We want to sell a six-rotor camera drone to skiers, riders and climbers who film themselves alone. It takes off, follows the owner's phone up to 50 m away and lands, with nobody at the sticks. Plan for 2,000 a year. Parts and assembly should stay under about €400. We make sports electronics: we have our own assembly bench and a small machine shop, and our toolmaker does simple moulds, one sliding core per tool at most.

It carries the customer's own action camera, 59 x 41 x 21 mm, 75 g, running on its own cell. The horizon must stay level while the craft leans 30 degrees, and the camera must still be able to look straight down. I want 15 minutes in the air, no more than 2 kg at take-off with the camera, and thrust of at least 1.8 times the weight so that it can hold against wind. With the propellers off it has to go into a case measuring 550 x 430 x 260 mm inside.

It has to stand without toppling on a 20 degree slope, and survive a level touchdown of 130 N in all. Dry weather only, but skiers will use it at -10 °C and others at 40. The owner must be able to change the battery without tools, and anyone standing beside it must be able to cut all the motors in one move. Tell me straight where it falls short.

The designer's answer:

**What the brief turns into**

The mass budget is 1,775 g, or 17.4 N. Each of the six rotors therefore carries 2.9 N in hover. The worst arm load in flight is full thrust, 6.3 N; a touchdown's must still be worked out. Each leg is sized for a quarter of 130 N, 32.5 N; the whole touchdown is 130 / 17.4 = 7.5 times the weight.

**1. Six 9-inch propellers in a short case**

Large, slow propellers save battery, so I take 9 x 5 inch ones, 229 mm across. In a regular hexagon with the discs just touching, the arm tips span 1.732 x 229 + 36 = 433 mm fore and aft, which is over the case's 430. Folding arms would solve that, but they put six hinges and locks in the load path.

I shorten the pattern instead and let the discs overlap in plan. Front and side rotors are only 171 mm apart. The side arms rise by 6 degrees, which puts their seats 16 mm higher, and their blades pass about 10 mm above the others.

**2. Direct-drive lift motors**

Hover needs about 0.048 N m per rotor at 5,400 rpm. A bought 2208 outrunner is rated at 0.06 and gives 0.1 at the controller's 12 A limit, so it needs no gearbox. Six times 6.3 N is just over 2.1 times the weight. An aluminium adapter on each bell carries an M5 stud. Its thread is right- or left-handed, so that drag tightens the nut.

**3. Arms that a simple mould can make**

- Carbon tubes would be stiff, but need end fittings, bonding, and separate housings for controllers and wires: too much bench work for a €400 craft.
- A frame moulded in one piece would need a tool nearly half a metre wide, and one broken arm would scrap it.

I choose separate arms in PA6-GF30, each a deep upper shell and a shallow cover with 1.2 mm walls. Five screws close them into a tube around the speed controller and its leads. Left and right are alike, so six tools make all twelve pieces, without slides.

Two M3 bolts, side by side, clamp each root between deck and belly. The side arm's moment there is 6.3 N x 0.182 m = 1.1 N m. Aluminium sleeves locate the arm. They are 0.3 mm shorter than the plastic stack, so the bolts really clamp it. A 1.6 mm FR4 plate ties the six roots together.

**4. Battery below, electronics above**

A 3S 5,000 mAh pack holds 55.5 Wh. It slides from behind into a tunnel in the belly, and that tunnel takes the one sliding core we may use. A hinged door with two finger hooks closes it.

The power board lies low in the hub. The flight board stands on foam above it, and the satellite receiver and compass sit in the nose, away from the heavy currents. A red button on the dome works a latch that opens the main switch for all eight drives.

**5. A two-axis gimbal that balances itself**

The craft can turn to aim, so a third axis would only add a motor of some 50 g. Roll has 50 degrees each way; pitch has 90 up and 135 down. Looking straight down with the nose 30 degrees up takes 120.

A camera 26 mm off the roll axis with no counterweight would load that motor with 0.075 x 9.81 x 0.026 = 0.019 N m, out of 0.03 continuous. The pitch motor therefore sits on the other side of the axis, and the remaining imbalance is estimated below 0.001 N m. Both axes use the same bought gimbal motor, driving directly.

The links are milled 6061-T6: there is one of each per craft, and their bores must run true to the shafts. Four silicone dampers carry the gimbal, with loose anti-drop pins in two of them.

**6. Legs that clear the camera, then fold**

The feet stand 188 mm below the arm roots, which leaves 32 mm under a level camera. The craft is then about 262 mm high, just too tall for the case, so the legs fold under the side and rear arms.

Splaying them by 20 degrees matters. With legs straight down the feet would stand about 38 mm off centre, and with the centre of mass near 176 mm up the craft would tip at about 12 degrees. Splayed, the nearest edge is 84 mm away, and it tips at about 25.

A thumb screw pulls a groove in each leg onto a key on the belly, so shape holds the setting, not friction. Three turns free it.

**How the pieces are made**

- PA6-GF30, moulded: deck, belly, arms, arm covers, damper plates and legs.
- ASA, moulded, for pieces that carry little: dome, nose shield, receiver bridge, gimbal cover.
- PC-ABS, moulded: battery door, whose hooks must flex. The terminal shroud is its flame-retardant grade.
- FR4, routed: centre plate and avionics tray. The four circuit boards are FR4 too, etched, populated and varnished.
- 6061-T6, milled or turned, then anodised: gimbal links, lens clamp, adapters, cone washers.
- Bought: motors, propellers, speed controllers, battery, radio, receiver, dampers, connectors and fasteners.

**Wiring**

The pack's 10 AWG pair runs through an XT90 plug, which isolates everything. Each arm takes a twisted 18 AWG pair behind a 15 A fuse, and a signal lead; both pass between its bolts. The gimbal's leads hang in loops, long enough for both ranges.

**Assembly and service**

1. Build the motors onto the shells, the controllers into the covers, and the gimbal on its dampers.
2. Fit the belly's inserts, power board, socket, leg nuts and sleeves.
3. Drop the covers over the sleeves, lay in and plug the leads, and screw on the shells.
4. Add deck and centre plate, and bolt through.
5. Fit the avionics tray, receiver, dome and nose shield.
6. Add legs, gimbal, battery, door and propellers.

A propeller comes off with one nut. Changing an arm is bench work: the battery and nose shield come off first, to reach the dome's screws, then the dome, the avionics, the centre plate and the deck.

**Check against the brief**

- Mass, 2 kg: to be tested; the budget is 1,775 g, but about 1,930 g with the pack that 15 minutes needs, which leaves only 70 g for a larger tunnel and all else.
- Case: met, about 492 x 390 x 230 mm with legs folded and camera level. The gimbal has no lock, so the case's lining must hold it level.
- 15 minutes: missed. Only emptying the pack gives it (55.5 Wh / 219 W = 15.2 minutes); with a fifth in reserve it is 12. A bigger pack would cost mass and money, but is needed before release: 2 Ah more adds 155 g at the present pack's 77.5 g per Ah, hover then takes 219 W x (1,930 / 1,775)^1.5 = 248 W, and 248 W x 0.25 h / 0.8 = 77.5 Wh, so at least 7,000 mAh, and more at -10 °C, where a pack gives less; the 70 g left would buy only 0.9 Ah. Tunnel, mass, thrust, tipping and case height must be worked out again with it.
- Thrust, 1.8 times the weight: to be tested. The sum gives just over 2.1 at the pack's 11.1 V, or 2.0 with the bigger pack's weight, but a cold, half-empty pack sags and gives less.
- Camera, 59 x 41 x 21 mm: met, in a cradle 41.4 mm high inside and open at one end.
- Camera angles: to be tested. The ranges cover them, but the lens clamp sweeps 31 mm about the pitch axis and the hanger's foot begins at 33, which leaves only 2 mm.
- 20 degree slope: to be tested; by calculation it tips at about 25.
- 130 N touchdown: to be tested. The side leg's neck is the weak spot, at an estimated 70 MPa under 32.5 N, and the two side legs take about 55 % of the weight, a little more than their half: 130 x 0.55 / 2 = 35.8 N each, or about 77 MPa. The neck must be checked against moist PA6-GF30 at 40 °C, and thickened if need be.
- -10 to 40 °C: to be tested. The under-voltage limit falls as current rises, so that a cold pack's sag doesn't cut the supply.
- 50 m following: to be tested. The radio is Bluetooth 2.1, in most phones good for about 10 m, so the link must be worked out or another radio chosen.
- Taking off and landing alone: to be tested; the flight software isn't in the model, and must be proved before release.
- Battery without tools: met. Two finger hooks free the door, and plug and pack are pulled by hand.
- One-move stop: missed, and still to be tested. One press cuts all the motors, but the hand has to come in over turning propellers. Before release it needs a stop that can be reached from outside the discs, clear of the blades.
- €400: not costed. Shared left and right tools, moulds mostly without slides, and bought motors serve it. It needs quotes at 2,000 a year. Whether the machine shop can mill 5 x 2,000 = 10,000 gimbal pieces and turn 12 x 2,000 = 24,000 adapters and cone washers a year isn't shown; its hours must be worked out.

Other weak spots: the arms' sway and twist are estimated from 66 Hz up, and the rotors turn at 90 Hz in hover, so the first arms need a tap test. The feet enter the picture when the camera looks down. Launching and catching the craft by hand with its legs folded would avoid that, but brings fingers to bare blades: before release, the craft must be made unable to start with its legs folded. The front discs reach to about 35 degrees above a level lens axis, so a wide view may show them. With the nose 30 degrees down, less than 35 - 30 = 5 degrees is left, and they will be in the picture unless the camera looks well down. Feet and discs in view stay open: they must be moved out of it, or the buyer asked whether a narrower view will do.

The changes needed before release aren't in the model yet: it still has the 5,000 mAh pack and its tunnel, the stop button on the dome, and nothing that prevents a start with the legs folded.

design.py (build123d, millimetres) builds the pieces and their assembly, and ends with product, the parts list, where each made piece names the folder of its shop programs. Its other words: bodies: what moves as one, the first standing still; joins: how the copies of a body hold; joints: a tree, each at 0 in the pose drawn; after: joints that move first; holds_by: the pair that keeps a setting, or hand, or load; stops: copies that meet at the end of a range; cables: drawn only; order: each copy with the way it comes from, and how far; show: about six seconds of the product at work; limbs: a latch, tab or flap that bends as part of its piece; yearly: how many are made in a year; spec: the ratings, loads, sizes and flows of such a product; drives: what moves each axis; tools: tool points with their payload; balances: it walks, flies, swims or balances. Part 1 of 4:

FILE: design.py
"""Six-rotor camera drone with a two-axis gimbal. The nose is toward -y; heights count from the plane of the arm roots."""

import functools
import itertools
import math

from build123d import *


LIFT = 161.9
GAP = 0.3  # play beside moulded pieces
WALL, ARM_WALL, FLOOR, RIB = 1.4, 1.2, 1.8, 1.2
CORNER, ARM_CORNER = WALL / 2, ARM_WALL / 2  # the radii in the inside corners of mouldings
DRAFT, DEEP_DRAFT, SHUT_DRAFT = 1, 0.6, 4  # degrees: as a rule, on deep walls and pins, and where steel shuts on steel
LEAD_IN = 0.3  # the chamfer at the mouth of a close bore
M2_CLEAR, M25_CLEAR, M3_CLEAR, M3_BOARD, M3_LOOSE = 2.2, 2.7, 3.4, 3.2, 3.8
M2_HEAD_ROOM, M3_HEAD_ROOM = 4.2, 6.4
INSERT_D, INSERT_L, INSERT_BOSS = 4, 5, 8  # M3 heat-set inserts
PILOT, GLASS_PILOT, TAPPING_CLEAR, TAPPING_BOSS, TAPPING_WELL = 1.7, 1.9, 2.5, 4.6, 4.8  # for 2.2 mm tapping screws; glass-filled nylon gives less
SLEEVE_D, SLEEVE_HOLE, WASHER_T = 5, 5.15, 0.5  # metal sleeves line the holes of the arms' bolts

# Arms: where the root cover ends (x, y), heading, length from there to the motor, rise in degrees, the bolts' distance behind the cover's end,
# inward lean of the motor. The side arms rise, so that their propellers pass 10 above the others.
ARMS = {"Front": (50, -83, -44, 107, 0, 27, 0), "Side": (84, -19.5, 0, 144, 6, 38, 1.5), "Rear": (56, 67, 58.5, 123, 0, 35.5, 0)}
ARM_ROWS = [(-100, 18.7, -11.8, 12.5), (-70, 18.7, -11.8, 12.5), (-45, 18.6, -11.8, 12.5), (-20, 18.3, -11.4, 12.2),
            (0, 18, -10.4, 12)]  # from the motor: half width, bottom, top; the first holds back to the root
ARM_SEAM, ARM_FULL = -6, {1: 2.8, -1: 2.3}  # a shell and a shallow cover meet low on the flanks; how full the section of each is
ARM_KNEE = 12  # where the rise begins behind the cover's end
SEAT_Z, SEAT_BACK, SEAT_T, SEAT_BLEND, SEAT_RECESS = 3, 15.2, 2.4, 1, 8
ROOT_Z, ROOT_TAIL = 8.5, 16  # the flats that deck and belly clamp, and their length behind the bolts
POST_D = 7.8  # the posts between the flats
BOLT_PITCH = {"Front": 17, "Side": 14, "Rear": 14}  # side by side, against sway; the leads pass between them
# Each bolt clamps deck, arm and belly between the centre plate and a headed insert; its sleeve is 0.3 shorter than they are, and dowels them
BOLT_BOSS_Z, ARM_SLEEVE_L, INSERT_HEAD = -17, 22, (5.6, 0.6)
ARM_SCREW_X, ARM_SCREW_Y, ARM_SCREW_GRIP = (8, -32, 12), 10.5, 1.4  # from the cover's end a pair, from the motor a pair and one in the nose
ARM_PILOTS = (13, 7)  # the depth of their holes, beside the flanks and in the nose
POWER_WAY_Z, SIGNAL_WAY_Z = 2.5, -3  # between the posts the power pair lies over the signal lead
COVER_W, COVER_EDGE, COVER_TOP, COVER_BLEND, SEAM = 30, 10, 13.4, 3, 0.6
ESC, ESC_X = (34, 20, 7), -66  # the speed controller, and its place from the motor
ESC_RAILS, ESC_RIBS, ARM_TAB, ARM_VENT = 14, 30, (3, 2), (9, 2.5, 5.5)  # ribs under it, the tabs on their ends, and five slots for air
ESC_PLUGS = {"Power": (-1, -3.5, 10.2, 5.2), "Signal": (-1, 6.5, 4, 4), "Phase": (1, 0, 11.9, 5.4)}  # XT30, JST GH, MR30: end, y, width, height
PLUG_OUT, PLUG_IN, PLUG_STEP = 8, 4.5, 0.8

# Dome: half rings from nose to tail; the skin runs through the rim and the button's seat and rounds off the rings between
RIM_Z, DOME_Z = 18.5, 17  # the top of the deck's band, and the ledge in it on which the dome stands
RIM = [(0, -90), (20, -88), (37, -80), (48, -60), (54, -33), (55, -5), (51, 25), (41, 56), (26, 80), (14, 86), (0, 87)]
DOME = [
    [(0, -89, 28), (20, -87, 28), (36, -80, 28), (47, -60, 31), (53, -33, 33), (54, -5, 33), (49, 25, 32), (39, 55, 30), (24, 79, 29), (13, 84, 29),
     (0, 85, 29)],
    [(0, -86.5, 37), (19, -85, 37), (34.5, -80, 38), (43, -59, 45), (48, -33, 49), (48, -5, 48), (44, 24, 45), (34, 53, 42), (22, 76, 39), (12, 80, 39),
     (0, 80, 39)],
    [(0, -85, 42), (19, -83.5, 42), (33, -80, 43), (41, -58, 50), (45, -33, 54), (44, -5, 53), (39, 23, 51), (30, 51, 47), (21, 73, 44), (11, 76, 44),
     (0, 76, 44)],
    [(0, -81, 45), (17, -80, 45), (29, -78, 44), (35, -56, 51), (38, -33, 56), (37, -5, 56), (33, 22, 54), (27, 49, 51), (20, 68, 48), (10, 70, 48),
     (0, 70, 48)],
    [(0, -73, 51), (14, -72, 51), (25, -71, 49), (26, -53, 51), (22, -33, 56), (21, -6, 58), (23, 20, 57), (23, 46, 55), (18, 61, 53), (9, 63, 53),
     (0, 63, 53)],
    [(0, -65, 56), (12, -64, 56), (21, -63, 55), (20, -49, 60), (15, -33, 65), (14, -8, 66.5), (16, 17, 65), (19, 39, 60), (15, 50, 58), (8, 52, 58),
     (0, 52, 58)],
    [(0, -57, 60), (9, -56, 60), (15, -53, 60.5), (14, -44, 63.5), (12, -32, 66), (11, -12, 67.5), (11, 7, 67), (11, 22, 65), (8, 30, 63.5), (4, 32, 63),
     (0, 32, 63)],
    [(0, -48, 63.6), (5, -47, 63.8), (8, -45, 64.2), (9.5, -40, 65.3), (9, -32, 66.4), (8, -22, 67.4), (7, -13, 67.8), (6, -6, 67.8), (4, -1, 67.7),
     (2, 1, 67.6), (0, 2, 67.6)],
]
BUTTON_AT, BUTTON_LEAN, BUTTON_SEAT, BUTTON_HOLE = (0, -33, 66.4), 8, 12, 8.2
# The vent's scoop, at its floor and above the skin: height, width, and y of its front, its corners and its back
VENT = [(51.5, 23, 35, 39, 42), (69, 56, 4, 35, 48)]
VENT_MOUTH, VENT_WEB, VENT_BLEND = (21, 57.6), 1.4, 0.8  # the two cells in its back wall: their width together, and their top
DOME_SCREWS, TOWER_Z = [(0, -78), (16, 69), (-16, 69)], 32  # the dome's bosses stand on hollow towers of the deck

# Deck, belly and battery tunnel
BAND_OUT, BAND_IN, SKIRT_IN, DECK_Z = 1.3, 0.8, 1, ROOT_Z + FLOOR
DECK_WINDOW = (60, 86)
BELLY_Z = -ROOT_Z - FLOOR
# The shield under the nose: half of its outline, its face, and the rounding of its edge
SHIELD = [(0, 3.9), (5, 3.9), (10, 3.9), (15, 3.8), (19.8, 2), (22.5, -1.6), (25, -4.8), (24, -8.6), (19.5, -10.6), (13.5, -14.7), (7, -18.6), (0, -20)]
SHIELD_Y, SHIELD_ROUND, SHIELD_SWELL, SHIELD_SWELL_Z = -92.5, 2.4, (30, 16, 2.4), -7
SHIELD_BACK, SHIELD_KEEL = -89.3, -83  # it ends at the deck's skirt, and further back under the belly
SHIELD_TAB, SHIELD_TAB_Z, SHIELD_SCREWS = (16, -66), -13, [(4.5, -70), (-4.5, -70)]  # the tab's width and end, and its top
BATTERY, BATTERY_Y = (50, 145, 27), -40  # 3-cell 5000 mAh pack and its front end
BAY_W, BAY_H, BAY_Z = 51.4, 29, -40.3  # at its front; it widens toward the mouth, and takes a pack that has swollen by 5%
BAY_FOAM, BAY_PAD = (26, 16, 7), 5.2  # the pad ahead of the pack, and what the door squeezes it to
# The pad under the roof holds the pack while the door is open, and a new pack squeezes it by a quarter. It is skived toward the door
BAY_GRIP, BAY_GRIP_SKIVE = (20, 24, 5), (12, 3)
BAY_WINDOWS = ((24, 24), (70, 34), (114, 30))  # middle and length, from the front; pad and dome screws go in through the last two
BAY_GRIP_Y, PULL_LOOP, PULL_LOOP_T = BAY_WINDOWS[1][0], (12, 18, 4), 0.4  # the pack is drawn out by a loop of tape
DOOR_T, DOOR_SPIGOT = 2, 5
BAY_L, BAY_TAPER = BAY_PAD + BATTERY[1] + DOOR_SPIGOT, math.tan(math.radians(DEEP_DRAFT))
BAY = Plane(Pos(0, BATTERY_Y - BAY_PAD, BAY_Z) * Rot(-DEEP_DRAFT, 0, 0))  # on the tunnel's floor, at its front
BAY_LUG_X = 31
MOUTH_W, MOUTH_H = (round(size + 2 * (BAY_L * BAY_TAPER + WALL), 1) for size in (BAY_W + 0.8, BAY_H))
MOUTH = Plane(BAY.location * Pos(0, BAY_L, MOUTH_H / 2 - WALL) * Rot(90, 0, 0))  # the door's frame; z points to the nose
PACK_Z = WALL + (BATTERY[2] - MOUTH_H) / 2  # the pack's middle in it
KNUCKLE_D, KNUCKLE_W, HINGE_PIN, HEEL = 5.4, 17, (2, 30), 5  # the door hangs on a pin under the mouth, and its heel stops it
HINGE_DROP, HINGE_SEAT = KNUCKLE_D / 2 + 0.5, HINGE_PIN[0] - 0.03
HINGE = Plane((0, -MOUTH_H / 2 - HINGE_DROP, -DOOR_T / 2), (0, 1, 0), (1, 0, 0))  # in the door's frame
DOOR_OPEN = round(90 + math.degrees(math.asin(HINGE_DROP / math.hypot(HEEL, DOOR_T / 2)) - math.atan(DOOR_T / 2 / HEEL)), 1)
# A hook on each side of the door, the catch on the tunnel, the play along it, and the angle that frees it
LATCH_L, LATCH_T, LATCH_Y, BARB_W, CATCH, LATCH_PLAY, LATCH_LIFT = 22, 2, (-2, 13), 6, 1.1, 0.4, 4
LATCH_X = MOUTH_W / 2 + CATCH + GAP
BALANCE_PLUG, BALANCE_X = (12.4, 7.6, 4.2), 15  # JST XH, tucked in between pack and door
XT90_Y, XT90_Z, XT90, XT90_FLANGE = 81.6, -0.5, (21, 10), (41, 16, 3)  # XT90E-M panel socket; its flange stands in a slot under the deck
XT90_PINS, XT90_IN, XT90_OUT, PACK_WIRE = 10.9, 14, 22, 5
GIMBAL_LEAD = (0, -53)

# Landing legs, folded under the side and rear arms. A thumb screw clamps each on the key of a lug of the belly, by one of two grooves
# The left ones: pivot, heading, the hand to which the lug faces, the lean of its face, and the rise of the folded leg
LEGS = {"Side": ((47, 2.5, -21.5), -5, 1, 28, 7), "Rear": ((39.5, 56, -22.5), 64, -1, 3, 2)}
LEG_SPLAY, STANCE = 20, 188  # when they are down: their slant outward, and the arm roots above their feet
LEG_HUB, LEG_ROOT, LEG_FOOT = (20, 4.6), (13, 11), (8, 6)  # across and thick; the hub between its grooves
LEG_FLANGE, LEG_WEB, LEG_SOLID, LEG_BLEND = 2.2, 1.8, 13, 0.8  # the shank is an H from that far off the pivot
LEG_CORE, LEG_CORES = 2, [(8.5, -4), (-6.4, 4.2)]  # pins core the hub's two high lands out
KEY_W, KEY_H, KEY_L, KEY_FLANK, KEY_PLAY = 6, 3.5, 8.5, 15, 0.15  # its length counts from the pivot down
KEY_GRIP, LEG_LIFT = 1.8, 2.1  # the lands between the grooves; three turns of the screw lift them over the key, and the higher ones stop the swing
THUMB_SCREW, THUMB_PITCH, THUMB_COLLAR, THUMB_HEAD, M4_CLEAR = (4, 14), 0.7, (8, 4.5), (16, 4.5), 4.3
LEG_NUT, NUT_SEAT, NUT_POCKET = (7, 3.2), 5, 9.9  # the nut drops into a pocket from above: its seat and its back, behind the key
LUG_WALL, LUG_NECK, LUG_RIB = 1.8, 9, (-5, -23)  # a neck ties each side lug to its arm's bolts, and a rib (y, lower edge) to the tunnel

# Inside the hub
PLATE_T, PLATE_EDGE = 1.6, [(10, -71), (18, -77), (32, -77), (42, -62), (51.5, -30), (51.5, -3), (47, 36), (30, 60)]
PLATE_Z = DECK_Z + PLATE_T
SIGNAL_WAY = {"Front": 11, "Side": -11, "Rear": 11}  # how far beside its axis the signal lead leaves a left arm
BOARD_T, BOARD_CORNER = 1.6, 2
POWER_AT, POWER_SIZE, POWER_CORNER, POWER_HOLES = (0, -14, -4), (50, 64), 6, 30.5
POWER_PADS = {"Front": [(12, -27), (17, -24)], "Side": [(21, -2.3), (21, 3)], "Rear": [(16.6, 22.5), (17, 27.8)]}  # minus and plus for the left arms
PACK_PADS, POWER_PAD_HOLE = [(-6.7, 25.2), (6.7, 25.2)], 1.75
TERMINAL, TERMINAL_PINS, TERMINAL_HOLES = (10, 10, 4), 4.435, (4.3, 1.85)  # REDCUBE M4: pitch of its pins, holes for screw and pins
LUG_T, LUG_L, LUG_BARREL, LUG_SLEEVE = 1, 17, (5.6, 2.7), (6.6, 9)  # the barrel's size and height; its insulation's size and where that begins
SHROUD_Z, SHROUD_WALL, SHROUD_EAR = (1.2, 10), 1.2, (7, 2.4)  # above the board: it clears the solder, and stands higher than screws and barrels
AVIONICS_W, AVIONICS_Z, AVIONICS_SCREWS, AVIONICS_EARS = 61, PLATE_Z + PLATE_T, [(36, 6), (-36, 6)], (-41, 41, -9, 11)
PAD = (10, 10, 4)
FLIGHT_AT, FLIGHT_SIZE, BAROMETER_AT = (0, -5, AVIONICS_Z + PAD[2]), 46, (11.5, 1)
BRIDGE_Y, BRIDGE_Z, BRIDGE_FOOT, BRIDGE_T, BRIDGE_SCREWS = -53, 38, 17, 2, [(9, -56), (-9, -56)]
RECEIVER = (36, 36, 9)
RADIO_AT, RADIO, BUZZER_AT, BUZZER = (5, 47), (28, 14, 4), (-19, 45), (12, 8)

# Lift motor 2208, from its seat; it is bought whole, and its bearings are left out
BASE_D, BASE_H, BASE_FLOOR, SKIRT_BORE = 27.6, 5.5, 3.5, 25
STEP_D, TUBE_D = 11.6, 10
STATOR_D, STATOR_L, STATOR_Z, TEETH, AIR_GAP = 22, 8, 7.5, 12, 0.3
LIFT_SHAFT, MOTOR_PLAY = 3, 0.05
TUBE_TOP = STATOR_Z + STATOR_L
MOTOR_HOLES = [(r * math.cos(math.radians(a)), r * math.sin(math.radians(a))) for r, a in ((8, 45), (9.5, 135), (8, 225), (9.5, 315))]  # 16 x 19 cross
BASE_SLOT, BASE_SLOT_Z, BASE_SLOT_Y = (11, 2.5), 2.9, 11
BASE_VENTS, BASE_VENT_D = [(8.6, 0), (0, 8.6), (0, -8.6)], 3.2
LEAD_NOTCH, LEAD_Z = 6, 1.6
CAN_D, CAN_BORE, CAN_L, CAN_Z = 28, 26.2, 11.3, 5.9
BELL_Z = CAN_Z + CAN_L
BELL_TOP, BELL_CEILING, BELL_ROOM, BELL_HUB, SPIGOT = 21, 18.4, 24, 7, 1
WINDOWS, WINDOW_R, WINDOW_W, WINDOW_ARC = 6, 10, 3.9, 24
ADAPTER_D, ADAPTER_SCREW_R, ADAPTER_FLOOR, ADAPTER_POCKET = 15, 5.25, 1.4, 4.2
ADAPTER_HOLES = [(ADAPTER_SCREW_R * math.cos(math.radians(a)), ADAPTER_SCREW_R * math.sin(math.radians(a))) for a in (30, 150, 270)]
PROP_Z, STUD_D, STUD_PITCH, STUD_TOP, STUD_THREAD = 24.5, 5, 0.8, 44.5, 12.5
HUB_D, HUB_H, CONE_H, NUT_H = 18.5, 8, 2.3, 5
SHAFT_END, SHAFT_TOP, CLIP_D, CLIP_T = -2, 22, 6, 0.6  # the motor's own clip lies in the seat's recess
PROP_PITCH = 127  # 9 x 5 inch
# Blade sections: radius, chord, thickness, height
BLADE = [(6, 9, 4.4, 4), (14, 14, 3.6, 3.8), (24, 21, 2.8, 3.2), (36, 24, 2.4, 3), (52, 22.5, 2, 3.4), (70, 18.5, 1.6, 3.8), (88, 14, 1.3, 4), (103, 10, 1, 4),
         (114.5, 7, 0.8, 4)]
# Rotors: arm, side, sense of turning, colour, heading of the blade
ROTORS = [("Front", 1, 1, "Blue", 105), ("Side", 1, -1, "Grey", 53), ("Rear", 1, 1, "Grey", 158), ("Rear", -1, -1, "Grey", 155), ("Side", -1, 1, "Grey", 110),
          ("Front", -1, -1, "Blue", 83)]

# Gimbal mount
MOUNT_Y, MOUNT_Z, MOUNT_T, DAMPER_GAP = -10, -46.5, 3.6, 10.3  # the ears' thickness, and the balls' height between them
MOUNT_RIM, MOUNT_BLEND = 5.8, 1  # each plate is a tray, and their rims face each other
DAMPER_PITCH, DAMPER_HOLE, DAMPER_D, EAR_D = (92, 48), 8, 14, 15
DAMPER_LIP, DAMPER_BORE = 1.4, 5.2
KEEPER_D, KEEPER_HEAD, KEEPER_T, KEEPER_NECK, KEEPER_PLAY = 3.6, 11, 1.2, 2.6, 2  # anti-drop pins in two of the dampers
KEEPER_L = 2 * (MOUNT_T + DAMPER_LIP) + DAMPER_GAP + KEEPER_PLAY
TRAY_Z = MOUNT_Z - 2 * MOUNT_T - DAMPER_GAP  # the lower plate's underside
MOUNT_SCREWS = [(x * BAY_LUG_X, y * 18) for x in (1, -1) for y in (1, -1)]
MOUNT_EDGE = [(14, 19), (22, 24), (25, 29), (30, 29), (36, 24), (46, 27), (49, 20), (38, 12)]  # a quarter of the plates' outline
CONTROL_Y, CONTROL_SIZE, CONTROL_HOLES, CONTROL_RISE, CONTROL_ROOM = 23, (44, 42), (37, 25), 2.5, 5  # the board on the lower plate
FENCE, LEAD_SLOT = 1.2, (30, 5)  # the fence locates board and cover; the leads drop through the slot ahead of it
COVER_FOOT, COVER_CEILING, COVER_NOTCH = FLOOR + GAP, FLOOR + CONTROL_RISE + BOARD_T + CONTROL_ROOM, 12  # the board's cover

# Gimbal, from the crossing of its axes
CROSS, ROLL, PITCH = (0, -33, -128.5), 26, 19
ROLL_FACE, PITCH_FACE = 50, 24.5  # pitch motor and camera balance each other about the roll axis
FLANGE_D, FLANGE_T, NOSE_D, NOSE_L = 33, 2.3, 16, 8.5
FLANGE_SCREWS = [(11, 4), (11, -4)]
FLANGE_VENT_D, FLANGE_VENTS = 3.5, [(11 * math.cos(math.radians(a)), 11 * math.sin(math.radians(a))) for a in range(60, 360, 60)]
GROOVE_START, GROOVE_W, GROOVE_Z, GROMMET_X = 7.5, 4, 0.8, (11, 16.5)  # the lead lies sunk in the flange, under the rotor
GIMBAL_STATOR_Z, GIMBAL_CAN_Z, GIMBAL_TUBE_D, GIMBAL_TUBE_TOP, GIMBAL_STEP_D = 5.2, 3.2, 13, 17, 14.6
GIMBAL_STUB = 5  # the shaft of a gimbal motor; the motor is bought whole, and its bearings are left out
CAP_D, CAP_Z, CAP_CEILING, CAP_TOP, CAP_SCREW_Z = 28.4, GIMBAL_CAN_Z + CAN_L, 17.5, 23, 20
COLLAR_D, COLLAR_L, STUB_L, FLAT = 6.8, 1.5, 8, (0.4, 4)  # the flat's depth and length
SPINDLE_PLAY, CAP_MOUTH_X = 0.03, 8
HUB_FACE = NOSE_L + COLLAR_L  # from a motor's flange to the link that it turns
EYE_D, EYE_RECESS = 20, (3.2, 6.5, 0.8)
# The hanger: a T-shaped block, whose head lies in the lower plate's front edge, and a narrower link that slopes back to the roll bracket
HANGER_Y, HANGER_HEAD, HANGER_STEM, HANGER_STEP = (3, 15), (25, 8), (11.5, 11), 3.5  # front and back; widths and heights; the step under the stem
LINK_W, LINK_T, LINK_SLOPE, LINK_FOOT = 9, 9.5, 38, (33, 16.5)
BRACKET_T, BRACKET_W, BRACKET_TOP, BRACKET_NECK = 8, 15, 31.5, (12, 14, 19)  # it narrows to 12 between two heights
BRACKET_SEAT, BRACKET_SINK = 1.5, (6, 1.8)  # the link's foot lies in a seat of the bracket, and the screws' heads are sunk
HANGER_Z, HANGER_BACK = TRAY_Z - CROSS[2], ROLL_FACE - BRACKET_T + BRACKET_SEAT
LINK = Plane(Pos(0, HANGER_Y[1], HANGER_Z - HANGER_STEM[1]) * Rot(-LINK_SLOPE, 0, 0))  # on the link's back, with y down its slope
HANGER_TOP_SCREWS, HANGER_BACK_SCREWS, HANGER_THREAD, HANGER_ROOF = [(9.2, 10), (-9.2, 10)], (20, 27), 6.5, 2.2
ROLL_ARM_T, ROLL_ARM_H, ROLL_ARM_BACK = 5.5, 13, ROLL_FACE - HUB_FACE
ROLL_ARM_KNEE, ROLL_ARM_SLANT, EYE_NECK = 9, 34, (8, 13)  # where the slant begins, and its angle; where the eye narrows to the arm
SLANT = Plane(Pos(ROLL_ARM_KNEE, ROLL_ARM_BACK) * Rot(0, 0, ROLL_ARM_SLANT - 90))  # on the arm's outer face, with x along the slant
SLANT_GROOVE = (6, 23, 2.5, 1.5)  # along its top: from, to, width, depth
ROLL_RANGE, PITCH_RANGE = (-50, 50), (-90, 135)  # the controller's limits, from level; pitch counts downward
HANGER_TIE_AT, ARM_TIE_AT, LEAD_ROOM, TWO_LEADS = 15, 18, 0.7, 1.6  # cable ties, along link and slant, and the room under them
CAMERA, CAMERA_X, FACE_T = (59, 21, 41), -26, 2  # GoPro HERO3+
CAMERA_RIB, CAMERA_FLUTE = 1.3, (0.5, 0.2)  # pitch of the ribs round its body; width and depth between them
LENS_AT, LENS_D, LENS_L, LENS_FOOT = (CAMERA_X + 14.5, 7.5), 22.6, 9, (26.5, 1.5)
CRADLE_T, CRADLE_END, CRADLE_LIP, CRADLE_BOSS, CRADLE_HUB = 2.5, CAMERA_X - 3.5, 6, 2.5, 9
HUB_SWELL, RIB_T = 2, 3  # the hub swells at the back for its set screw
CAMERA_FOAM, CAMERA_PAD = (13, 29, 2), 1.35  # the pad behind the lens, and what the clamp squeezes it to
CRADLE_X, CRADLE_Y, CRADLE_Z = CAMERA_X + CAMERA[0] / 2 + 0.2, CAMERA[1] / 2, CAMERA[2] / 2 + 0.2
CLAMP_SCREW_Z, CLAMP_POST, CLAMP_T, CLAMP_D, CLAMP_BORE, CLAMP_THREAD = 24, 6.4, 2.5, 28.5, 23, 7
CLAMP_RIM, CLAMP_RIM_H, CLAMP_SCALLOP, CLAMP_SCALLOP_R = 26, 0.8, 10, 17.2
CLAMP_SCALLOPS = (45, 90, 135, 200, 340)  # round the rim, from the pitch motor's side
CLAMP_Y = -CRADLE_Y - LENS_FOOT[1]
SENSOR_AT, SENSOR_SIZE, SENSOR_HOLES, SENSOR_T, SENSOR_RISE = (LENS_AT[0], 0), (26, 20), [(10, 0), (-10, 0)], 1, 1

# JST GH sockets on the boards: ways, x, y, turn
FLIGHT_SOCKETS = {"Motor 1": (2, 11, -19, 0), "Motor 2": (2, 19, -11, 90), "Motor 3": (2, 11, 19, 180), "Motor 4": (2, -11, 19, 180),
                  "Motor 5": (2, -19, -11, 270), "Motor 6": (2, -11, -19, 0),
                  "Power": (7, 0, -19, 0), "Radio": (4, 0, 19, 180), "Receiver": (6, 19, 5, 90), "Button": (3, -19, -1, 270), "Buzzer": (2, -19, 9, 270)}
POWER_SOCKETS = {"Flight": (7, 0, -21, 0), "Gimbal": (3, 0, -28, 0)}
CONTROL_SOCKETS = {"Supply": (5, 0, -17.5, 0), "Sensor": (4, -10, 17.5, 180), "Pitch": (3, 0.5, 17.5, 180), "Roll": (3, 10.5, 17.5, 180)}
SENSOR_SOCKETS = {"Lead": (4, 0, 6.5, 180)}
SOCKET_H, SOCKET_DEPTH = 4.3, 4.3
SMALL_SOCKET, SMALL_SOCKET_USE = (4, 2.9), "Buzzer"  # JST SH, so that no motor's lead fits it


def radii(*corners):
    return [(d / 2, z) for d, z in corners]


# Turned profiles: diameter, height
NOSE_SEAT, STUB_D, STUB_END = NOSE_D - 0.04, GIMBAL_STUB - SPINDLE_PLAY, -HUB_FACE - STUB_L
BELL_RIM, ADAPTER_PILOT, CONE_BORE = 18.6, 4.5, STUD_D + 0.2
SHAFT_HEAD, MAGNET_BORE = ADAPTER_PILOT - 0.05, STATOR_D + 2 * AIR_GAP
BASE_PROFILE = radii(
    (LIFT_SHAFT + MOTOR_PLAY, 0), (BASE_D - 0.8, 0), (BASE_D, 0.4), (BASE_D, BASE_H), (SKIRT_BORE, BASE_H), (SKIRT_BORE, BASE_FLOOR),  # skirt
    (STEP_D, BASE_FLOOR), (STEP_D, STATOR_Z), (TUBE_D, STATOR_Z), (TUBE_D, TUBE_TOP), (LIFT_SHAFT + MOTOR_PLAY, TUBE_TOP))  # stator seat
BELL_PROFILE = radii(
    (0, SHAFT_END), (LIFT_SHAFT, SHAFT_END), (LIFT_SHAFT, -CLIP_T - MOTOR_PLAY), (CLIP_D, -CLIP_T - MOTOR_PLAY), (CLIP_D, -MOTOR_PLAY),  # clip
    (LIFT_SHAFT, -MOTOR_PLAY), (LIFT_SHAFT, TUBE_TOP), (BELL_HUB, TUBE_TOP), (BELL_HUB, BELL_CEILING), (BELL_ROOM, BELL_CEILING),  # shaft and hub
    (BELL_ROOM, TUBE_TOP), (MAGNET_BORE, TUBE_TOP), (MAGNET_BORE, STATOR_Z), (CAN_BORE, STATOR_Z), (CAN_BORE, CAN_Z),  # magnets
    (CAN_D - 0.4, CAN_Z), (CAN_D, CAN_Z + 0.2), (CAN_D, BELL_Z - 0.2), (CAN_D - 0.4, BELL_Z), (CAN_D, BELL_Z), (CAN_D, BELL_RIM),  # can, to its seam
    (ADAPTER_D + 1, BELL_TOP), (SHAFT_HEAD, BELL_TOP), (SHAFT_HEAD, SHAFT_TOP - 0.3), (SHAFT_HEAD - 0.6, SHAFT_TOP), (0, SHAFT_TOP))  # centres the adapter
ADAPTER_PROFILE = radii(
    (ADAPTER_PILOT, BELL_TOP + LEAD_IN), (ADAPTER_PILOT + 2 * LEAD_IN, BELL_TOP), (ADAPTER_D, BELL_TOP), (ADAPTER_D, PROP_Z),
    (STUD_D, PROP_Z), (STUD_D, STUD_TOP - 0.6), (STUD_D - 1.2, STUD_TOP), (0, STUD_TOP),  # stud
    (0, SHAFT_TOP + 0.3), (ADAPTER_PILOT, SHAFT_TOP + 0.3))
CONE_PROFILE = radii((CONE_BORE, 0), (ADAPTER_D, 0), (ADAPTER_D, 0.8), (10, CONE_H), (CONE_BORE, CONE_H))
FLANGE_PROFILE = radii(
    (GIMBAL_STUB + MOTOR_PLAY, -NOSE_L), (NOSE_SEAT - 0.8, -NOSE_L), (NOSE_SEAT, 0.4 - NOSE_L), (NOSE_SEAT, 0),  # nose
    (FLANGE_D - 0.6, 0), (FLANGE_D, 0.3), (FLANGE_D, FLANGE_T - 0.3), (FLANGE_D - 0.6, FLANGE_T), (GIMBAL_STEP_D, FLANGE_T),  # flange
    (GIMBAL_STEP_D, GIMBAL_STATOR_Z), (GIMBAL_TUBE_D, GIMBAL_STATOR_Z), (GIMBAL_TUBE_D, GIMBAL_TUBE_TOP), (GIMBAL_STUB + MOTOR_PLAY, GIMBAL_TUBE_TOP))
CAN_PROFILE = radii(
    (CAN_BORE, GIMBAL_CAN_Z), (CAN_D - 0.4, GIMBAL_CAN_Z), (CAN_D, GIMBAL_CAN_Z + 0.2), (CAN_D, CAP_Z - 0.2), (CAN_D - 0.4, CAP_Z), (CAN_BORE, CAP_Z),
    (CAN_BORE, GIMBAL_STATOR_Z + STATOR_L), (MAGNET_BORE, GIMBAL_STATOR_Z + STATOR_L), (MAGNET_BORE, GIMBAL_STATOR_Z), (CAN_BORE, GIMBAL_STATOR_Z))  # magnets
CAP_PROFILE = radii(
    (GIMBAL_STUB, GIMBAL_TUBE_TOP), (COLLAR_D, GIMBAL_TUBE_TOP), (COLLAR_D, CAP_CEILING), (BELL_ROOM, CAP_CEILING),  # room for the winding
    (BELL_ROOM, CAP_Z - SPIGOT), (CAN_BORE, CAP_Z - SPIGOT), (CAN_BORE, CAP_Z),  # spigot for the can
    (CAP_D, CAP_Z), (CAP_D, CAP_TOP - 0.5), (CAP_D - 1, CAP_TOP), (GIMBAL_STUB, CAP_TOP))
SPINDLE_PROFILE = radii(
    (0, STUB_END), (STUB_D - 0.8, STUB_END), (STUB_D, STUB_END + 0.4), (STUB_D, -HUB_FACE),  # in the link
    (COLLAR_D, -HUB_FACE), (COLLAR_D, -NOSE_L), (GIMBAL_STUB, -NOSE_L), (GIMBAL_STUB, CAP_TOP - 0.4), (GIMBAL_STUB - 0.8, CAP_TOP), (0, CAP_TOP))
FLAT_R, FLAT_Z = GIMBAL_STUB / 2 - FLAT[0], -HUB_FACE - STUB_L / 2

ADD, CUT = Mode.ADD, Mode.SUBTRACT
UP = (Align.CENTER, Align.CENTER, Align.MIN)
FRONT = Plane((0, 0, 0), x_dir=(1, 0, 0), z_dir=(0, -1, 0))  # x to the right, y up, z toward the nose


# Features that many pieces share

def rod(d, z0, z1, at=((0, 0),), mode=ADD, on=Plane.XY):
    """Round bosses or holes from z0 to z1."""
    with Locations(*[on.location * Pos(x, y, z0) for x, y in at]):
        Cylinder(d / 2, z1 - z0, align=UP, mode=mode)


def block(x0, x1, y0, y1, z0, z1, mode=ADD, on=Plane.XY, r=0):
    """A pad or pocket, with its upright corners rounded to r."""
    with BuildSketch(on.offset(z0)) as plan:
        with Locations(((x0 + x1) / 2, (y0 + y1) / 2)):
            RectangleRounded(x1 - x0, y1 - y0, r) if r else Rectangle(x1 - x0, y1 - y0)
    extrude(plan.sketch, z1 - z0, dir=on.z_dir, mode=mode)


def lean(depth, draft=DRAFT):
    return abs(depth) * math.tan(math.radians(draft))


def peg(d, narrow, wide, at=((0, 0),), mode=ADD, on=Plane.XY, draft=DRAFT):
    """Moulded bosses or holes: d across at the height narrow, and wider toward the height wide."""
    ends = sorted(((narrow, d / 2), (wide, d / 2 + lean(wide - narrow, draft))))
    with Locations(*[on.location * Pos(x, y, ends[0][0]) for x, y in at]):
        Cone(ends[0][1], ends[1][1], abs(wide - narrow), align=UP, mode=mode)


def wedge(x0, x1, y0, y1, narrow, wide, mode=ADD, on=Plane.XY, r=0, draft=DRAFT):
    """A moulded pad, rib or pocket: its sizes hold at the height narrow, and it widens toward the height wide."""
    out = lean(wide - narrow, draft)
    with BuildSketch(on.offset(wide), mode=Mode.PRIVATE) as plan:
        with Locations(((x0 + x1) / 2, (y0 + y1) / 2)):
            RectangleRounded(x1 - x0 + 2 * out, y1 - y0 + 2 * out, r + out) if r else Rectangle(x1 - x0 + 2 * out, y1 - y0 + 2 * out)
    face = plan.sketch.face() if plan.sketch.face().normal_at().dot(on.z_dir) * (narrow - wide) > 0 else -plan.sketch.face()
    return extrude(face, abs(wide - narrow), taper=draft, mode=mode)


def turned(profile, mode=ADD, on=Plane.XY):
    """A profile of radii and heights, revolved."""
    section = Face(Wire.make_polygon([on.from_local_coords((r, 0, z)) for r, z in profile]))
    revolve(section, Axis(on.origin, on.z_dir), mode=mode)


def lead_in(d, on, size=LEAD_IN):
    """The chamfer at the mouth of a bore that runs from a plane along its normal."""
    turned([(0, 0), (d / 2 + size, 0), (d / 2, size), (0, size)], CUT, on)


def grid(width, length):
    return [(x * width / 2, y * length / 2) for x in (1, -1) for y in (1, -1)]


def shifted(points, by):
    return [(x + by[0], y + by[1]) for x, y in points]


# The skin

def both_sides(half):
    """A closed ring of points from its left half."""
    return [Vector(p) for p in half] + [Vector(-p[0], *p[1:]) for p in half[-2:0:-1]]


def ring(points):
    return Wire([Edge.make_spline(points, periodic=True, parameters=list(range(len(points) + 1)))])


def rim_wire(out, z):
    """The hub's outline, grown by out, at height z."""
    points = both_sides([(x, y, z) for x, y in RIM])
    return ring([p + (points[(k + 1) % len(points)] - points[k - 1]).cross(Vector(0, 0, 1)).normalized() * out for k, p in enumerate(points)])


def hub_solid(*levels):
    """The hub's outline through (out, z) levels."""
    return Solid.make_loft([rim_wire(*level) for level in levels], ruled=True)


def hub_room(floor, mouth):
    """A room with the hub's outline from its floor to its mouth, each (out, z), and a radius round the floor."""
    with BuildPart() as room:
        add(hub_solid(floor, mouth))
        fillet(room.edges().filter_by_position(Axis.Z, floor[1] - 0.01, floor[1] + 0.01), CORNER)
    return room.part


def button_plane():
    return Plane(Pos(BUTTON_AT) * Rot(BUTTON_LEAN, 0, 0))


@functools.cache
def dome_solid(wall=0):
    """The dome's outside or, with a wall, the room in it."""
    turns = [math.pi * k / (len(RIM) - 1) for k in range(len(RIM))]
    seat = [tuple(button_plane().from_local_coords((BUTTON_SEAT / 2 * math.sin(t), -BUTTON_SEAT / 2 * math.cos(t), 0))) for t in turns]
    rings = [both_sides(half) for half in ([(x, y, DOME_Z) for x, y in RIM], *DOME, seat)]
    cut = [[p + (q - p) * t for p, q in zip(a, b)] for a, b in zip(rings, rings[1:]) for t in (0.25, 0.75)]
    rings = [rings[0], *cut, rings[-1]]
    if wall:
        inner = [[p + (above[k] - below[k]).cross(points[(k + 1) % len(points)] - points[k - 1]).normalized() * wall for k, p in enumerate(points)]
                 for below, points, above in zip(rings[:1] + rings, rings, rings[1:] + rings[-1:])]
        rings = [[Vector(p.X, p.Y, DOME_Z - 1) for p in inner[0]], *inner[1:-1], [p - button_plane().z_dir * wall for p in rings[-1]]]
    return Solid.make_loft([ring(points) for points in rings])


def quarter(x, half, base, crown, full):
    """One side of a shell's section across x: from the flank, which has draft, to the crown."""
    high, flat = crown - base, 1 if crown > base else 0.3
    shape = [(round(math.cos(t), 9) ** (2 / full), math.sin(t) ** (2 / full)) for t in map(math.radians, (0, 5, 15, 30, 45, 60, 75, 85, 90))]
    steps = [0, *itertools.accumulate(math.hypot(b[0] - a[0], (b[1] - a[1]) * flat) for a, b in itertools.pairwise(shape))]
    points = [Vector(x, (half - lean(high * up, 1.5 * DRAFT)) * out, base + high * up) for out, up in shape]
    return Edge.make_spline(points, [Vector(0, -lean(high, 1.5 * DRAFT), high) / flat, Vector(0, -half, 0)], parameters=steps, scale=False)


def arch_of(side):
    """The closed section of a shell from one side of it."""
    other = side.mirror(Plane.XZ)
    return Wire([side, other, Edge.make_line(other @ 0, side @ 0)])


def arm_rise(kind, x):
    return (min(max(x, -ARM_KNEE), ARMS[kind][3]) + ARM_KNEE) * math.tan(math.radians(ARMS[kind][4]))


def arm_tail(kind):
    return ARMS[kind][5] + ROOT_TAIL


def seat_plane(kind):
    """The motor's seat, in the arm's frame: x outward from the cover's end."""
    length = ARMS[kind][3]
    return Plane(Pos(length, 0, arm_rise(kind, length) + SEAT_Z) * Rot(0, -ARMS[kind][6], 0))


def seam_plane(kind, x):
    """Where shell and cover meet, at x along the arm."""
    return Plane(Pos(x, 0, arm_rise(kind, x) + ARM_SEAM) * Rot(0, -ARMS[kind][4], 0))


def past_seam(kind, way, reach=40):
    """All that lies on the other side of the seam from an arm's shell (1) or cover (-1)."""
    length = ARMS[kind][3]
    stations = (-100, -ARM_KNEE, length, length + 60) if ARMS[kind][4] else (-100, length + 60)
    line = [(x, -reach, arm_rise(kind, x) + ARM_SEAM) for x in stations]
    return Solid.extrude(Face(Wire.make_polygon([*line, (length + 60, -reach, -way * 1.5 * reach), (-100, -reach, -way * 1.5 * reach)])), (0, 2 * reach, 0))


def arm_solid(kind, way, wall=0):
    """The outside of an arm's shell (1) or cover (-1) or, with a wall, the room in it; both run a little past the seam."""
    length, start = ARMS[kind][3], -arm_tail(kind) - 4
    steps = round((length + ARM_ROWS[0][0] - start) / 13)
    rows = [(start + (length + ARM_ROWS[0][0] - start) * k / steps - length, *ARM_ROWS[0][1:]) for k in range(steps + 1)]
    rows += [row for a, b in zip(ARM_ROWS, ARM_ROWS[1:]) for row in (tuple((u + v) / 2 for u, v in zip(a, b)), b)]
    sides = [quarter(length + x, half - wall, (rise := arm_rise(kind, length + x)) + ARM_SEAM - (0.5 if way > 0 else -0.25),
                     rise + (top if way > 0 else bottom) - way * wall, ARM_FULL[way]) for x, half, bottom, top in rows]
    last, middle = sides[-1], Vector(length, 0, (sides[-1] @ 0).Z)
    nose = Solid.revolve(Face(Wire([last, Edge.make_line(last @ 1, middle), Edge.make_line(middle, last @ 0)])), 180, Axis(middle, (0, 0, -1)))
    skin = Solid.make_loft([arch_of(side) for side in sides]).faces() + nose.faces()
    return Solid(Shell(skin.filter_by(lambda face: abs(face.center().X - length) > 0.1))).fix()


def arm_place(kind, side):
    x, y, heading = ARMS[kind][:3]
    return Pos(side * x, y, 0) * Rot(0, 0, heading if side > 0 else 180 - heading)


def arm_bolts(kind):
    return [(-ARMS[kind][5], way * BOLT_PITCH[kind] / 2) for way in (1, -1)]


ARM_PLACES = [(kind, arm_place(kind, side)) for kind, side, *_ in ROTORS]
LEG_PLACES = [(kind, side) for kind in LEGS for side in (1, -1)]
BOLTS = [tuple((place * Pos(x, y)).position)[:2] for kind, place in ARM_PLACES for x, y in arm_bolts(kind)]


def root_covers(way, wall=0):
    """The six tongues that clamp the arm roots from above (1) or below (-1), before they are cut to the roots' flats; with a wall, the rooms in them."""
    edge, crown = (COVER_EDGE, COVER_TOP) if way > 0 else (COVER_EDGE - 0.3, -ARM_ROWS[0][2])
    half, foot = COVER_W / 2 - 2.5 * wall, COVER_W / 2 - 2.5 * wall + lean(edge, SHUT_DRAFT)
    end = Plane((-SEAM - wall, 0, way * ROOT_Z), (0, 1, 0), (1, 0, way * lean(1, SHUT_DRAFT)))
    with BuildPart() as tongue:
        with BuildSketch(Plane.YZ.offset(2)) as section:
            with BuildLine():
                Polyline((-half, way * (edge - wall / 3)), (-foot, 0), (foot, 0), (half, way * (edge - wall / 3)))
                ThreePointArc((half, way * (edge - wall / 3)), (0, way * (crown - wall)), (-half, way * (edge - wall / 3)))
            make_face()
            if not wall:
                fillet(section.vertices(), 1.5)
        extrude(amount=-44)
        split(bisect_by=end, keep=Keep.BOTTOM)
        if wall:
            block(-50, 0, -WALL / 2, WALL / 2, -20, 20, CUT)  # a rib bears on the arm
        else:
            fillet(tongue.faces().sort_by(Axis.X)[-1].edges(), 1)
    return [solid.moved(place) for _, place in ARM_PLACES for solid in tongue.solids()]


def cover_rooms(way):
    """The rooms in the tongues, outside the hub."""
    hub = hub_solid((BAND_OUT + 1, 0), (BAND_OUT + 1.5, way * 20))
    return [room for cover in root_covers(way, WALL) for room in (cover - hub).solids() if room.volume > 500]


# Airframe

def vent_scoop(wall=0):
    """The eye-shaped hollow in the dome or, with a wall, its underside."""
    def eye(z, width, front, corners, back):
        edge = lambda y: [Vector(-width / 2, corners, z), Vector(0, y, z), Vector(width / 2, corners, z)]
        return Wire([Edge.make_spline(edge(front)), Edge.make_spline(edge(back)[::-1])])

    return Solid.make_loft([eye(z - wall, width + 4 * wall, front - 0.8 * wall, corners, back + wall) for z, width, front, corners, back in VENT])


def dome_outside():
    with BuildPart() as dome:
        add(dome_solid())
        add(vent_scoop(), mode=CUT)
        fillet(dome.edges(Select.NEW), VENT_BLEND)
    return dome.part


def dome_inside():
    """The room under the dome, with the holes that open from it."""
    with BuildPart() as room:
        add(dome_solid(WALL))
        add(vent_scoop(WALL), mode=CUT)
        peg(INSERT_BOSS - 1, TOWER_Z, 62, DOME_SCREWS, CUT, draft=DEEP_DRAFT)
        peg(INSERT_D - 1, TOWER_Z + 11, TOWER_Z + INSERT_L, DOME_SCREWS)
        rod(INSERT_D, TOWER_Z - 1, TOWER_Z + INSERT_L + 1, DOME_SCREWS)
        for way in (1, -1):
            wedge(*sorted((way * (VENT_WEB / 2 + lean(9)), way * VENT_MOUTH[0] / 2)), VENT[0][3] - 0.4, VENT[1][4] - 1, VENT_MOUTH[1], VENT_MOUTH[1] - 9, r=0.8)
    return room.part


def make_dome():
    outside, inside = dome_outside(), dome_inside()
    with BuildPart() as dome:
        add(outside)
        add(inside, mode=CUT)
        rod(BUTTON_HOLE, -4, 2, mode=CUT, on=button_plane())
    return dome.part


def deck_wells():
    """The hollows of the towers, through which the dome's screws go in from below."""
    with BuildPart() as wells:
        peg(M3_HEAD_ROOM, TOWER_Z - FLOOR, ROOT_Z - 1, DOME_SCREWS, draft=DEEP_DRAFT)
    return wells.part

def make_deck():
    way = Face(arch_of(quarter(0, ARM_ROWS[0][1] + GAP + lean(3.5), -ROOT_Z - 1, ARM_ROWS[0][3] + 0.6, ARM_FULL[1] + 0.4)))
    wells, rooms, covers = deck_wells(), cover_rooms(1), root_covers(1)
    over = hub_room((-BAND_IN, DECK_Z), (lean(DOME_Z - DECK_Z + 1) - BAND_IN, DOME_Z + 1))
    under = hub_room((-SKIRT_IN - WALL - lean(2 * ROOT_Z, DEEP_DRAFT + 0.1), ROOT_Z), (-SKIRT_IN - WALL, -ROOT_Z))
    with BuildPart() as skirt:  # the hub's wall, with an arch for each arm
        add(hub_solid((-SKIRT_IN - lean(2 * ROOT_Z, DEEP_DRAFT), GAP - ROOT_Z), (-SKIRT_IN, ROOT_Z + 0.5)))
        add(under, mode=CUT)
        add([Solid.extrude(way, (-arm_tail(kind), 0, 0)).moved(place) for kind, place in ARM_PLACES], mode=CUT)
        wedge(-(half := XT90_FLANGE[0] / 2 + WALL + 1), half, XT90_Y - 10, XT90_Y + 10, ROOT_Z + 1, -ROOT_Z, CUT)
    with BuildPart() as deck:
        add(hub_solid((BAND_OUT + lean(2 * ROOT_Z), -ROOT_Z), (BAND_OUT - lean(RIM_Z - ROOT_Z), RIM_Z - 0.4), (BAND_OUT - 0.55, RIM_Z)))
        add(covers)
        fillet(deck.edges(Select.NEW), COVER_BLEND)
        split(bisect_by=Plane.XY.offset(ROOT_Z))
        add(over, mode=CUT)
        add(hub_solid((GAP / 2, DOME_Z), (GAP / 2 + 0.1, RIM_Z + 1)), mode=CUT)
        add(rooms, mode=CUT)
        add(skirt.part)
        block(-DECK_WINDOW[0] / 2, DECK_WINDOW[0] / 2, FLIGHT_AT[1] - DECK_WINDOW[1] / 2, FLIGHT_AT[1] + DECK_WINDOW[1] / 2, 0, RIM_Z, CUT, r=10)
        rod(SLEEVE_HOLE, 0, RIM_Z, BOLTS, CUT)
        block(-8, 8, XT90_Y + 0.8, XT90_Y + 2.2, XT90_Z + XT90_FLANGE[1] / 2 + 0.1, ROOT_Z)  # keeps the pack's socket down
        peg(M3_HEAD_ROOM + 2 * WALL, TOWER_Z, DECK_Z, DOME_SCREWS, draft=DEEP_DRAFT)
        add(wells, mode=CUT)
        rod(M3_LOOSE, 0, TOWER_Z, DOME_SCREWS, CUT)
        peg(INSERT_BOSS, BRIDGE_FOOT, DECK_Z, BRIDGE_SCREWS)  # these also locate the centre plate
        rod(INSERT_D, BRIDGE_FOOT - INSERT_L - 1.7, BRIDGE_FOOT, BRIDGE_SCREWS, CUT)
        peg(INSERT_BOSS, DECK_Z - INSERT_L - 1.5, ROOT_Z, AVIONICS_SCREWS)
        rod(INSERT_D, 0, DECK_Z, AVIONICS_SCREWS, CUT)
    return deck.part


def battery_bay():
    """The room in the battery tunnel; it widens toward the mouth, and runs on a little past it."""
    with BuildPart() as bay:
        for y in (0, BAY_L + 1):
            with BuildSketch(Plane(BAY.location * FRONT.offset(-y).location)), Locations((0, BAY_H / 2 + y * BAY_TAPER)):
                RectangleRounded(BAY_W + 2 * y * BAY_TAPER, BAY_H + 2 * y * BAY_TAPER, 1)
        loft()
        fillet(bay.faces().sort_by(Axis.Y)[0].edges(), CORNER)
    return bay.part


def lug_plane(kind, side=1):
    """Upright through a leg's pivot, at the height of the arm roots; y runs toward the leg."""
    (x, y, _), turn, hand = LEGS[kind][:3]
    return Plane(Pos(side * x, y) * Rot(0, 0, side * (turn + 90 - 90 * hand)))


def key_plane(kind, side=1):
    """On a lug's key, at the pivot; y runs down the key, and z toward the leg."""
    return Plane(lug_plane(kind, side).location * Pos(0, 0, LEGS[kind][0][2]) * Rot(-90 - LEGS[kind][3], 0, 0))


def upright(edges):
    return edges.filter_by(lambda edge: abs((edge % 0.5).Z) > 0.9)


def leg_lug(kind):
    """A left lug, with its key. The rear one stands against the tunnel's wall."""
    key, half = key_plane(kind), LEG_NUT[0] / 2 + KEY_PLAY + LUG_WALL
    with BuildPart() as lug:
        wedge(-half, half, -NUT_POCKET - WALL, 20, LEGS[kind][0][2] - 10, -ROOT_Z, on=lug_plane(kind), r=1, draft=DEEP_DRAFT)
        split(bisect_by=key.offset(-KEY_H), keep=Keep.BOTTOM)
        wedge(-KEY_W / 2, KEY_W / 2, -20, 20, 0, -KEY_H, on=key, draft=KEY_FLANK)
        split(bisect_by=Plane(key.from_local_coords((0, KEY_L)), z_dir=-key.y_dir))
        split(bisect_by=Plane.XY.offset(-ROOT_Z), keep=Keep.BOTTOM)
        if kind == "Side":
            (x, back, _), (_, front, _) = [(arm_place(kind, 1) * Pos(bolt)).position for bolt in arm_bolts(kind)]
            rib_y, rib_z = LUG_RIB
            wedge(x - LUG_WALL / 2, x + LUG_WALL / 2, front, back, BOLT_BOSS_Z, -ROOT_Z, draft=DEEP_DRAFT)
            wedge(x - LUG_NECK / 2, x + LUG_NECK / 2, back - LUG_NECK / 2, 0, BOLT_BOSS_Z, -ROOT_Z, r=INSERT_BOSS / 2, draft=DEEP_DRAFT)
            wedge(BAY_W / 2 + 1, x, rib_y - LUG_WALL / 2, rib_y + LUG_WALL / 2, rib_z, -ROOT_Z, draft=DEEP_DRAFT)
            fillet(upright(lug.edges(Select.NEW)), LUG_WALL / 2)
    return lug.part


def nut_pocket(kind):
    """In a left lug; the nut stands on a corner, in line with the screw."""
    half, key = LEG_NUT[0] / 2 + KEY_PLAY / 2, key_plane(kind)
    with BuildPart() as pocket:
        wedge(-half, half, -NUT_POCKET, 20, LEGS[kind][0][2] - 5, 0, on=lug_plane(kind), draft=DEEP_DRAFT)
        block(-20, 20, -30, half / math.cos(math.radians(30)), -30, 0, Mode.INTERSECT, key)
        fillet(pocket.edges().filter_by(lambda edge: key.to_local_coords(edge @ 0.5).Z < -1 and (edge @ 0.5).Z < -1), CORNER)
        split(bisect_by=key.offset(-NUT_SEAT), keep=Keep.BOTTOM)
    return pocket.part


def left_and_right(feature):
    return [solid for left in map(feature, LEGS) for solid in (left, left.mirror(Plane.YZ))]


def belly_moulding():
    hinge = Plane(MOUTH.location * HINGE.location)
    lugs, power = shifted(MOUNT_SCREWS, (0, MOUNT_Y)), shifted(grid(POWER_HOLES, POWER_HOLES), POWER_AT)
    bay, rooms, covers = battery_bay(), cover_rooms(-1), root_covers(-1)
    leg_lugs, nut_pockets = left_and_right(leg_lug), left_and_right(nut_pocket)
    with BuildPart() as tunnel:
        for z in (-WALL, BAY_H + 10):
            out = WALL + lean(z + WALL, DEEP_DRAFT)
            front = -out - lean(z + WALL)
            with BuildSketch(BAY.offset(z)):
                Polygon(*[(way * (BAY_W / 2 + out + y * BAY_TAPER), y) for way, y in ((-1, front), (1, front), (1, BAY_L), (-1, BAY_L))], align=None)
        loft()
        fillet([edge for edge in tunnel.edges() if edge.center().Z < BELLY_Z and edge.center().Y < BATTERY[1] / 2], 2.2)
        peg(INSERT_BOSS, MOUNT_Z, -ROOT_Z - 0.5, lugs, draft=DEEP_DRAFT)  # bosses for the gimbal
        fillet(tunnel.edges(Select.NEW).filter_by(lambda edge: (edge @ 0.5).Z < BELLY_Z), CORNER + 0.1)
        for way in (1, -1):  # the door's catches and knuckles
            catch = BAY_L - LATCH_L + LATCH_PLAY
            wedge(*sorted((way * (MOUTH_W / 2 - 1.5), way * (MOUTH_W / 2 + CATCH - GAP))), catch, catch + 2, MOUTH_H / 2 - 3, MOUTH_H, on=BAY, draft=DRAFT + 0.3)
            span = sorted((way * (KNUCKLE_W / 2 + 0.5), way * HINGE_PIN[1] / 2))
            rod(KNUCKLE_D, *span, on=hinge)
            block(-KNUCKLE_D / 2, KNUCKLE_D / 2, 0, DOOR_T / 2 + 3, *span, on=hinge)
            block(0, HINGE_DROP + 1, DOOR_T / 2, DOOR_T / 2 + 3, *span, on=hinge)
        split(bisect_by=Plane.XY.offset(-ROOT_Z), keep=Keep.BOTTOM)
        add(leg_lugs)
        fillet(upright(tunnel.edges(Select.NEW)), WALL)
    with BuildPart() as blend:  # between the tunnel and the floor over it
        add(tunnel.part)
        block(-60, 60, -60, 130, BELLY_Z + 0.05, -ROOT_Z - 0.2)
        fillet(blend.edges(Select.NEW).filter_by_position(Axis.Z, BELLY_Z, BELLY_Z + 0.1), CORNER)
        add(hub_solid((-SKIRT_IN - 1.5, BELLY_Z - 1), (-SKIRT_IN - 1.4, BELLY_Z + 0.5)), mode=Mode.INTERSECT)
    with BuildPart() as belly:
        add(hub_solid((-SKIRT_IN - 1, BELLY_Z), (-SKIRT_IN - GAP, BELLY_Z + 0.7), (-SKIRT_IN - 0.2, -ROOT_Z)))
        add([cover.split(Plane.XY.offset(-ROOT_Z), Keep.BOTTOM) for cover in covers])
        add(rooms, mode=CUT)
        add(tunnel.part)
        add(blend.part)
        add(nut_pockets, mode=CUT)
        # bosses for the arms, the shield and the power board, and the slot for the pack's socket
        peg(INSERT_BOSS, BOLT_BOSS_Z, -ROOT_Z - 0.5, BOLTS)
        peg(TAPPING_BOSS, SHIELD_TAB_Z, -ROOT_Z - 0.5, SHIELD_SCREWS)
        peg(INSERT_BOSS, POWER_AT[2], -ROOT_Z, power)
        half, (front, back) = XT90_FLANGE[0] / 2 + 0.1, (XT90_Y - 0.1, XT90_Y + XT90_FLANGE[2] + 0.1)
        wedge(-half - WALL, half + WALL, front - WALL, back + WALL, ROOT_Z - GAP, -ROOT_Z, r=1, draft=DEEP_DRAFT)
        wedge(-half, half, front, back, -ROOT_Z, ROOT_Z, CUT, draft=DEEP_DRAFT)
        wedge(-XT90[0] / 2 - GAP, XT90[0] / 2 + GAP, front - 5, back + 5, XT90_Z - XT90[1] / 2 - GAP, ROOT_Z, CUT)
        add(bay, mode=CUT)
        for y, length in BAY_WINDOWS:
            block(-21, 21, y - length / 2, y + length / 2, -4, 1, CUT, BAY, r=5)
        rod(SLEEVE_HOLE, BOLT_BOSS_Z + INSERT_L, 0, BOLTS, CUT)
        rod(INSERT_D, BOLT_BOSS_Z, BOLT_BOSS_Z + INSERT_L, BOLTS, CUT)
        rod(INSERT_D, MOUNT_Z, MOUNT_Z + INSERT_L + 2, lugs, CUT)
        peg(INSERT_BOSS - 2 * WALL, MOUNT_Z + INSERT_L + 2 + WALL, 0, lugs, CUT, draft=DEEP_DRAFT)
        rod(GLASS_PILOT, SHIELD_TAB_Z, 0, SHIELD_SCREWS, CUT)
        rod(INSERT_D, POWER_AT[2] - INSERT_L - 0.3, POWER_AT[2], power, CUT)  # blind: the pack lies underneath
        rod(7, BELLY_Z - 2, 0, [GIMBAL_LEAD, *DOME_SCREWS], CUT)
    return belly.part


def make_belly():
    moulding = belly_moulding()
    with BuildPart() as belly:
        add(moulding)
        rod(HINGE_SEAT, -BAY_W, BAY_W, mode=CUT, on=Plane(MOUTH.location * HINGE.location))
        for kind, side in LEG_PLACES:
            rod(M4_CLEAR, -NUT_SEAT - 1, 0, mode=CUT, on=key_plane(kind, side))
    return belly.part


def leg_swing(kind):
    return LEGS[kind][4] + 90 - LEG_SPLAY


def leg_length(kind):
    """From the pivot to the middle of the foot, whose rounded edge meets the floor."""
    (_, _, z), _, _, tilt, _ = LEGS[kind]
    (foot, thick), tilt = LEG_FOOT, math.radians(tilt)
    drop = STANCE + z - LEG_BLEND - ((LEG_HUB[1] + thick) / 2 - LEG_BLEND) * math.sin(tilt)
    return round((drop / math.cos(tilt) - foot / 2 + LEG_BLEND) / math.cos(math.radians(LEG_SPLAY)), 1)


def make_landing_leg(kind):
    """x runs to the foot, which swings down toward y; both faces are alike, so that it serves left and right."""
    length, (hub, web), (deep, thick), (foot, foot_t) = leg_length(kind), LEG_HUB, LEG_ROOT, LEG_FOOT
    grooves, half, top = (LEG_SPLAY, LEG_SPLAY + leg_swing(kind)), KEY_W / 2 + KEY_PLAY, thick / 2 + 1

    def shank(inset, start):
        """Its outline from start to the foot."""
        slope = (deep - foot) / 2 / length
        flank = [(start, deep / 2 - slope * start - inset), (length + slope * (foot / 2 - inset), foot / 2 - inset)]
        with BuildSketch(mode=Mode.PRIVATE) as outline:
            with BuildLine():
                Polyline(*[(x, -y) for x, y in flank[::-1]], *flank)
                TangentArc((flank[1][0], -flank[1][1]), flank[1], tangent=(1, slope))
            make_face()
            fillet(outline.vertices().sort_by(Axis.X)[:2], 2)
        return outline.sketch

    stem, trough = shank(0, 0), shank(LEG_FLANGE, LEG_SOLID)
    with BuildPart() as room:
        with BuildSketch(Plane.XY.offset(top)):
            add(trough)
        extrude(amount=LEG_WEB / 2 - top, taper=DRAFT)
        fillet(room.faces().sort_by(Axis.Z)[0].edges(), LEG_BLEND)
    with BuildPart() as relief:  # the two grooves, the lands between them, and the seat of the screw's collar
        for turn in grooves:
            wedge(-hub, hub, -half, half, web / 2, top, on=Plane(Rot(0, 0, turn)), draft=KEY_FLANK)
        with BuildSketch(Plane.XY.offset(web / 2 + KEY_GRIP)), PolarLocations(0, 2):
            Polygon((0, 0), *[Vector(hub, 0).rotate(Axis.Z, turn) for turn in grooves], align=None)
        extrude(amount=top)
        peg(THUMB_COLLAR[0] + 2 * GAP, web / 2, top)
        split(bisect_by=Plane((hub / 2, 0, 0), z_dir=(-1, 0, lean(1, SHUT_DRAFT))))
        fillet(relief.edges().group_by(Axis.Z)[0].sort_by(Axis.X)[-1], LEG_BLEND)
    with BuildPart() as leg:
        with BuildSketch() as plan:
            Circle(hub / 2)
            add(stem)
            fillet(plan.vertices().filter_by(lambda v: 0 < v.X < hub), 8)
        extrude(amount=top)
        draft(leg.faces().sort_by(Axis.Z)[1:-1], Plane.XY, DRAFT)
        split(bisect_by=Plane((length, 0, foot_t / 2), z_dir=((thick - foot_t) / 2, 0, length)), keep=Keep.BOTTOM)
        fillet(leg.faces().sort_by(Axis.Z)[-1].edges(), LEG_BLEND)
        add([room.part, relief.part], mode=CUT)
        peg(LEG_CORE, LEG_WEB / 2, top, LEG_CORES, CUT)
        peg(M4_CLEAR, 0, top, mode=CUT)
        mirror(about=Plane.XY)
    return leg.part


def make_side_landing_leg():
    return make_landing_leg("Side")


def make_rear_landing_leg():
    return make_landing_leg("Rear")
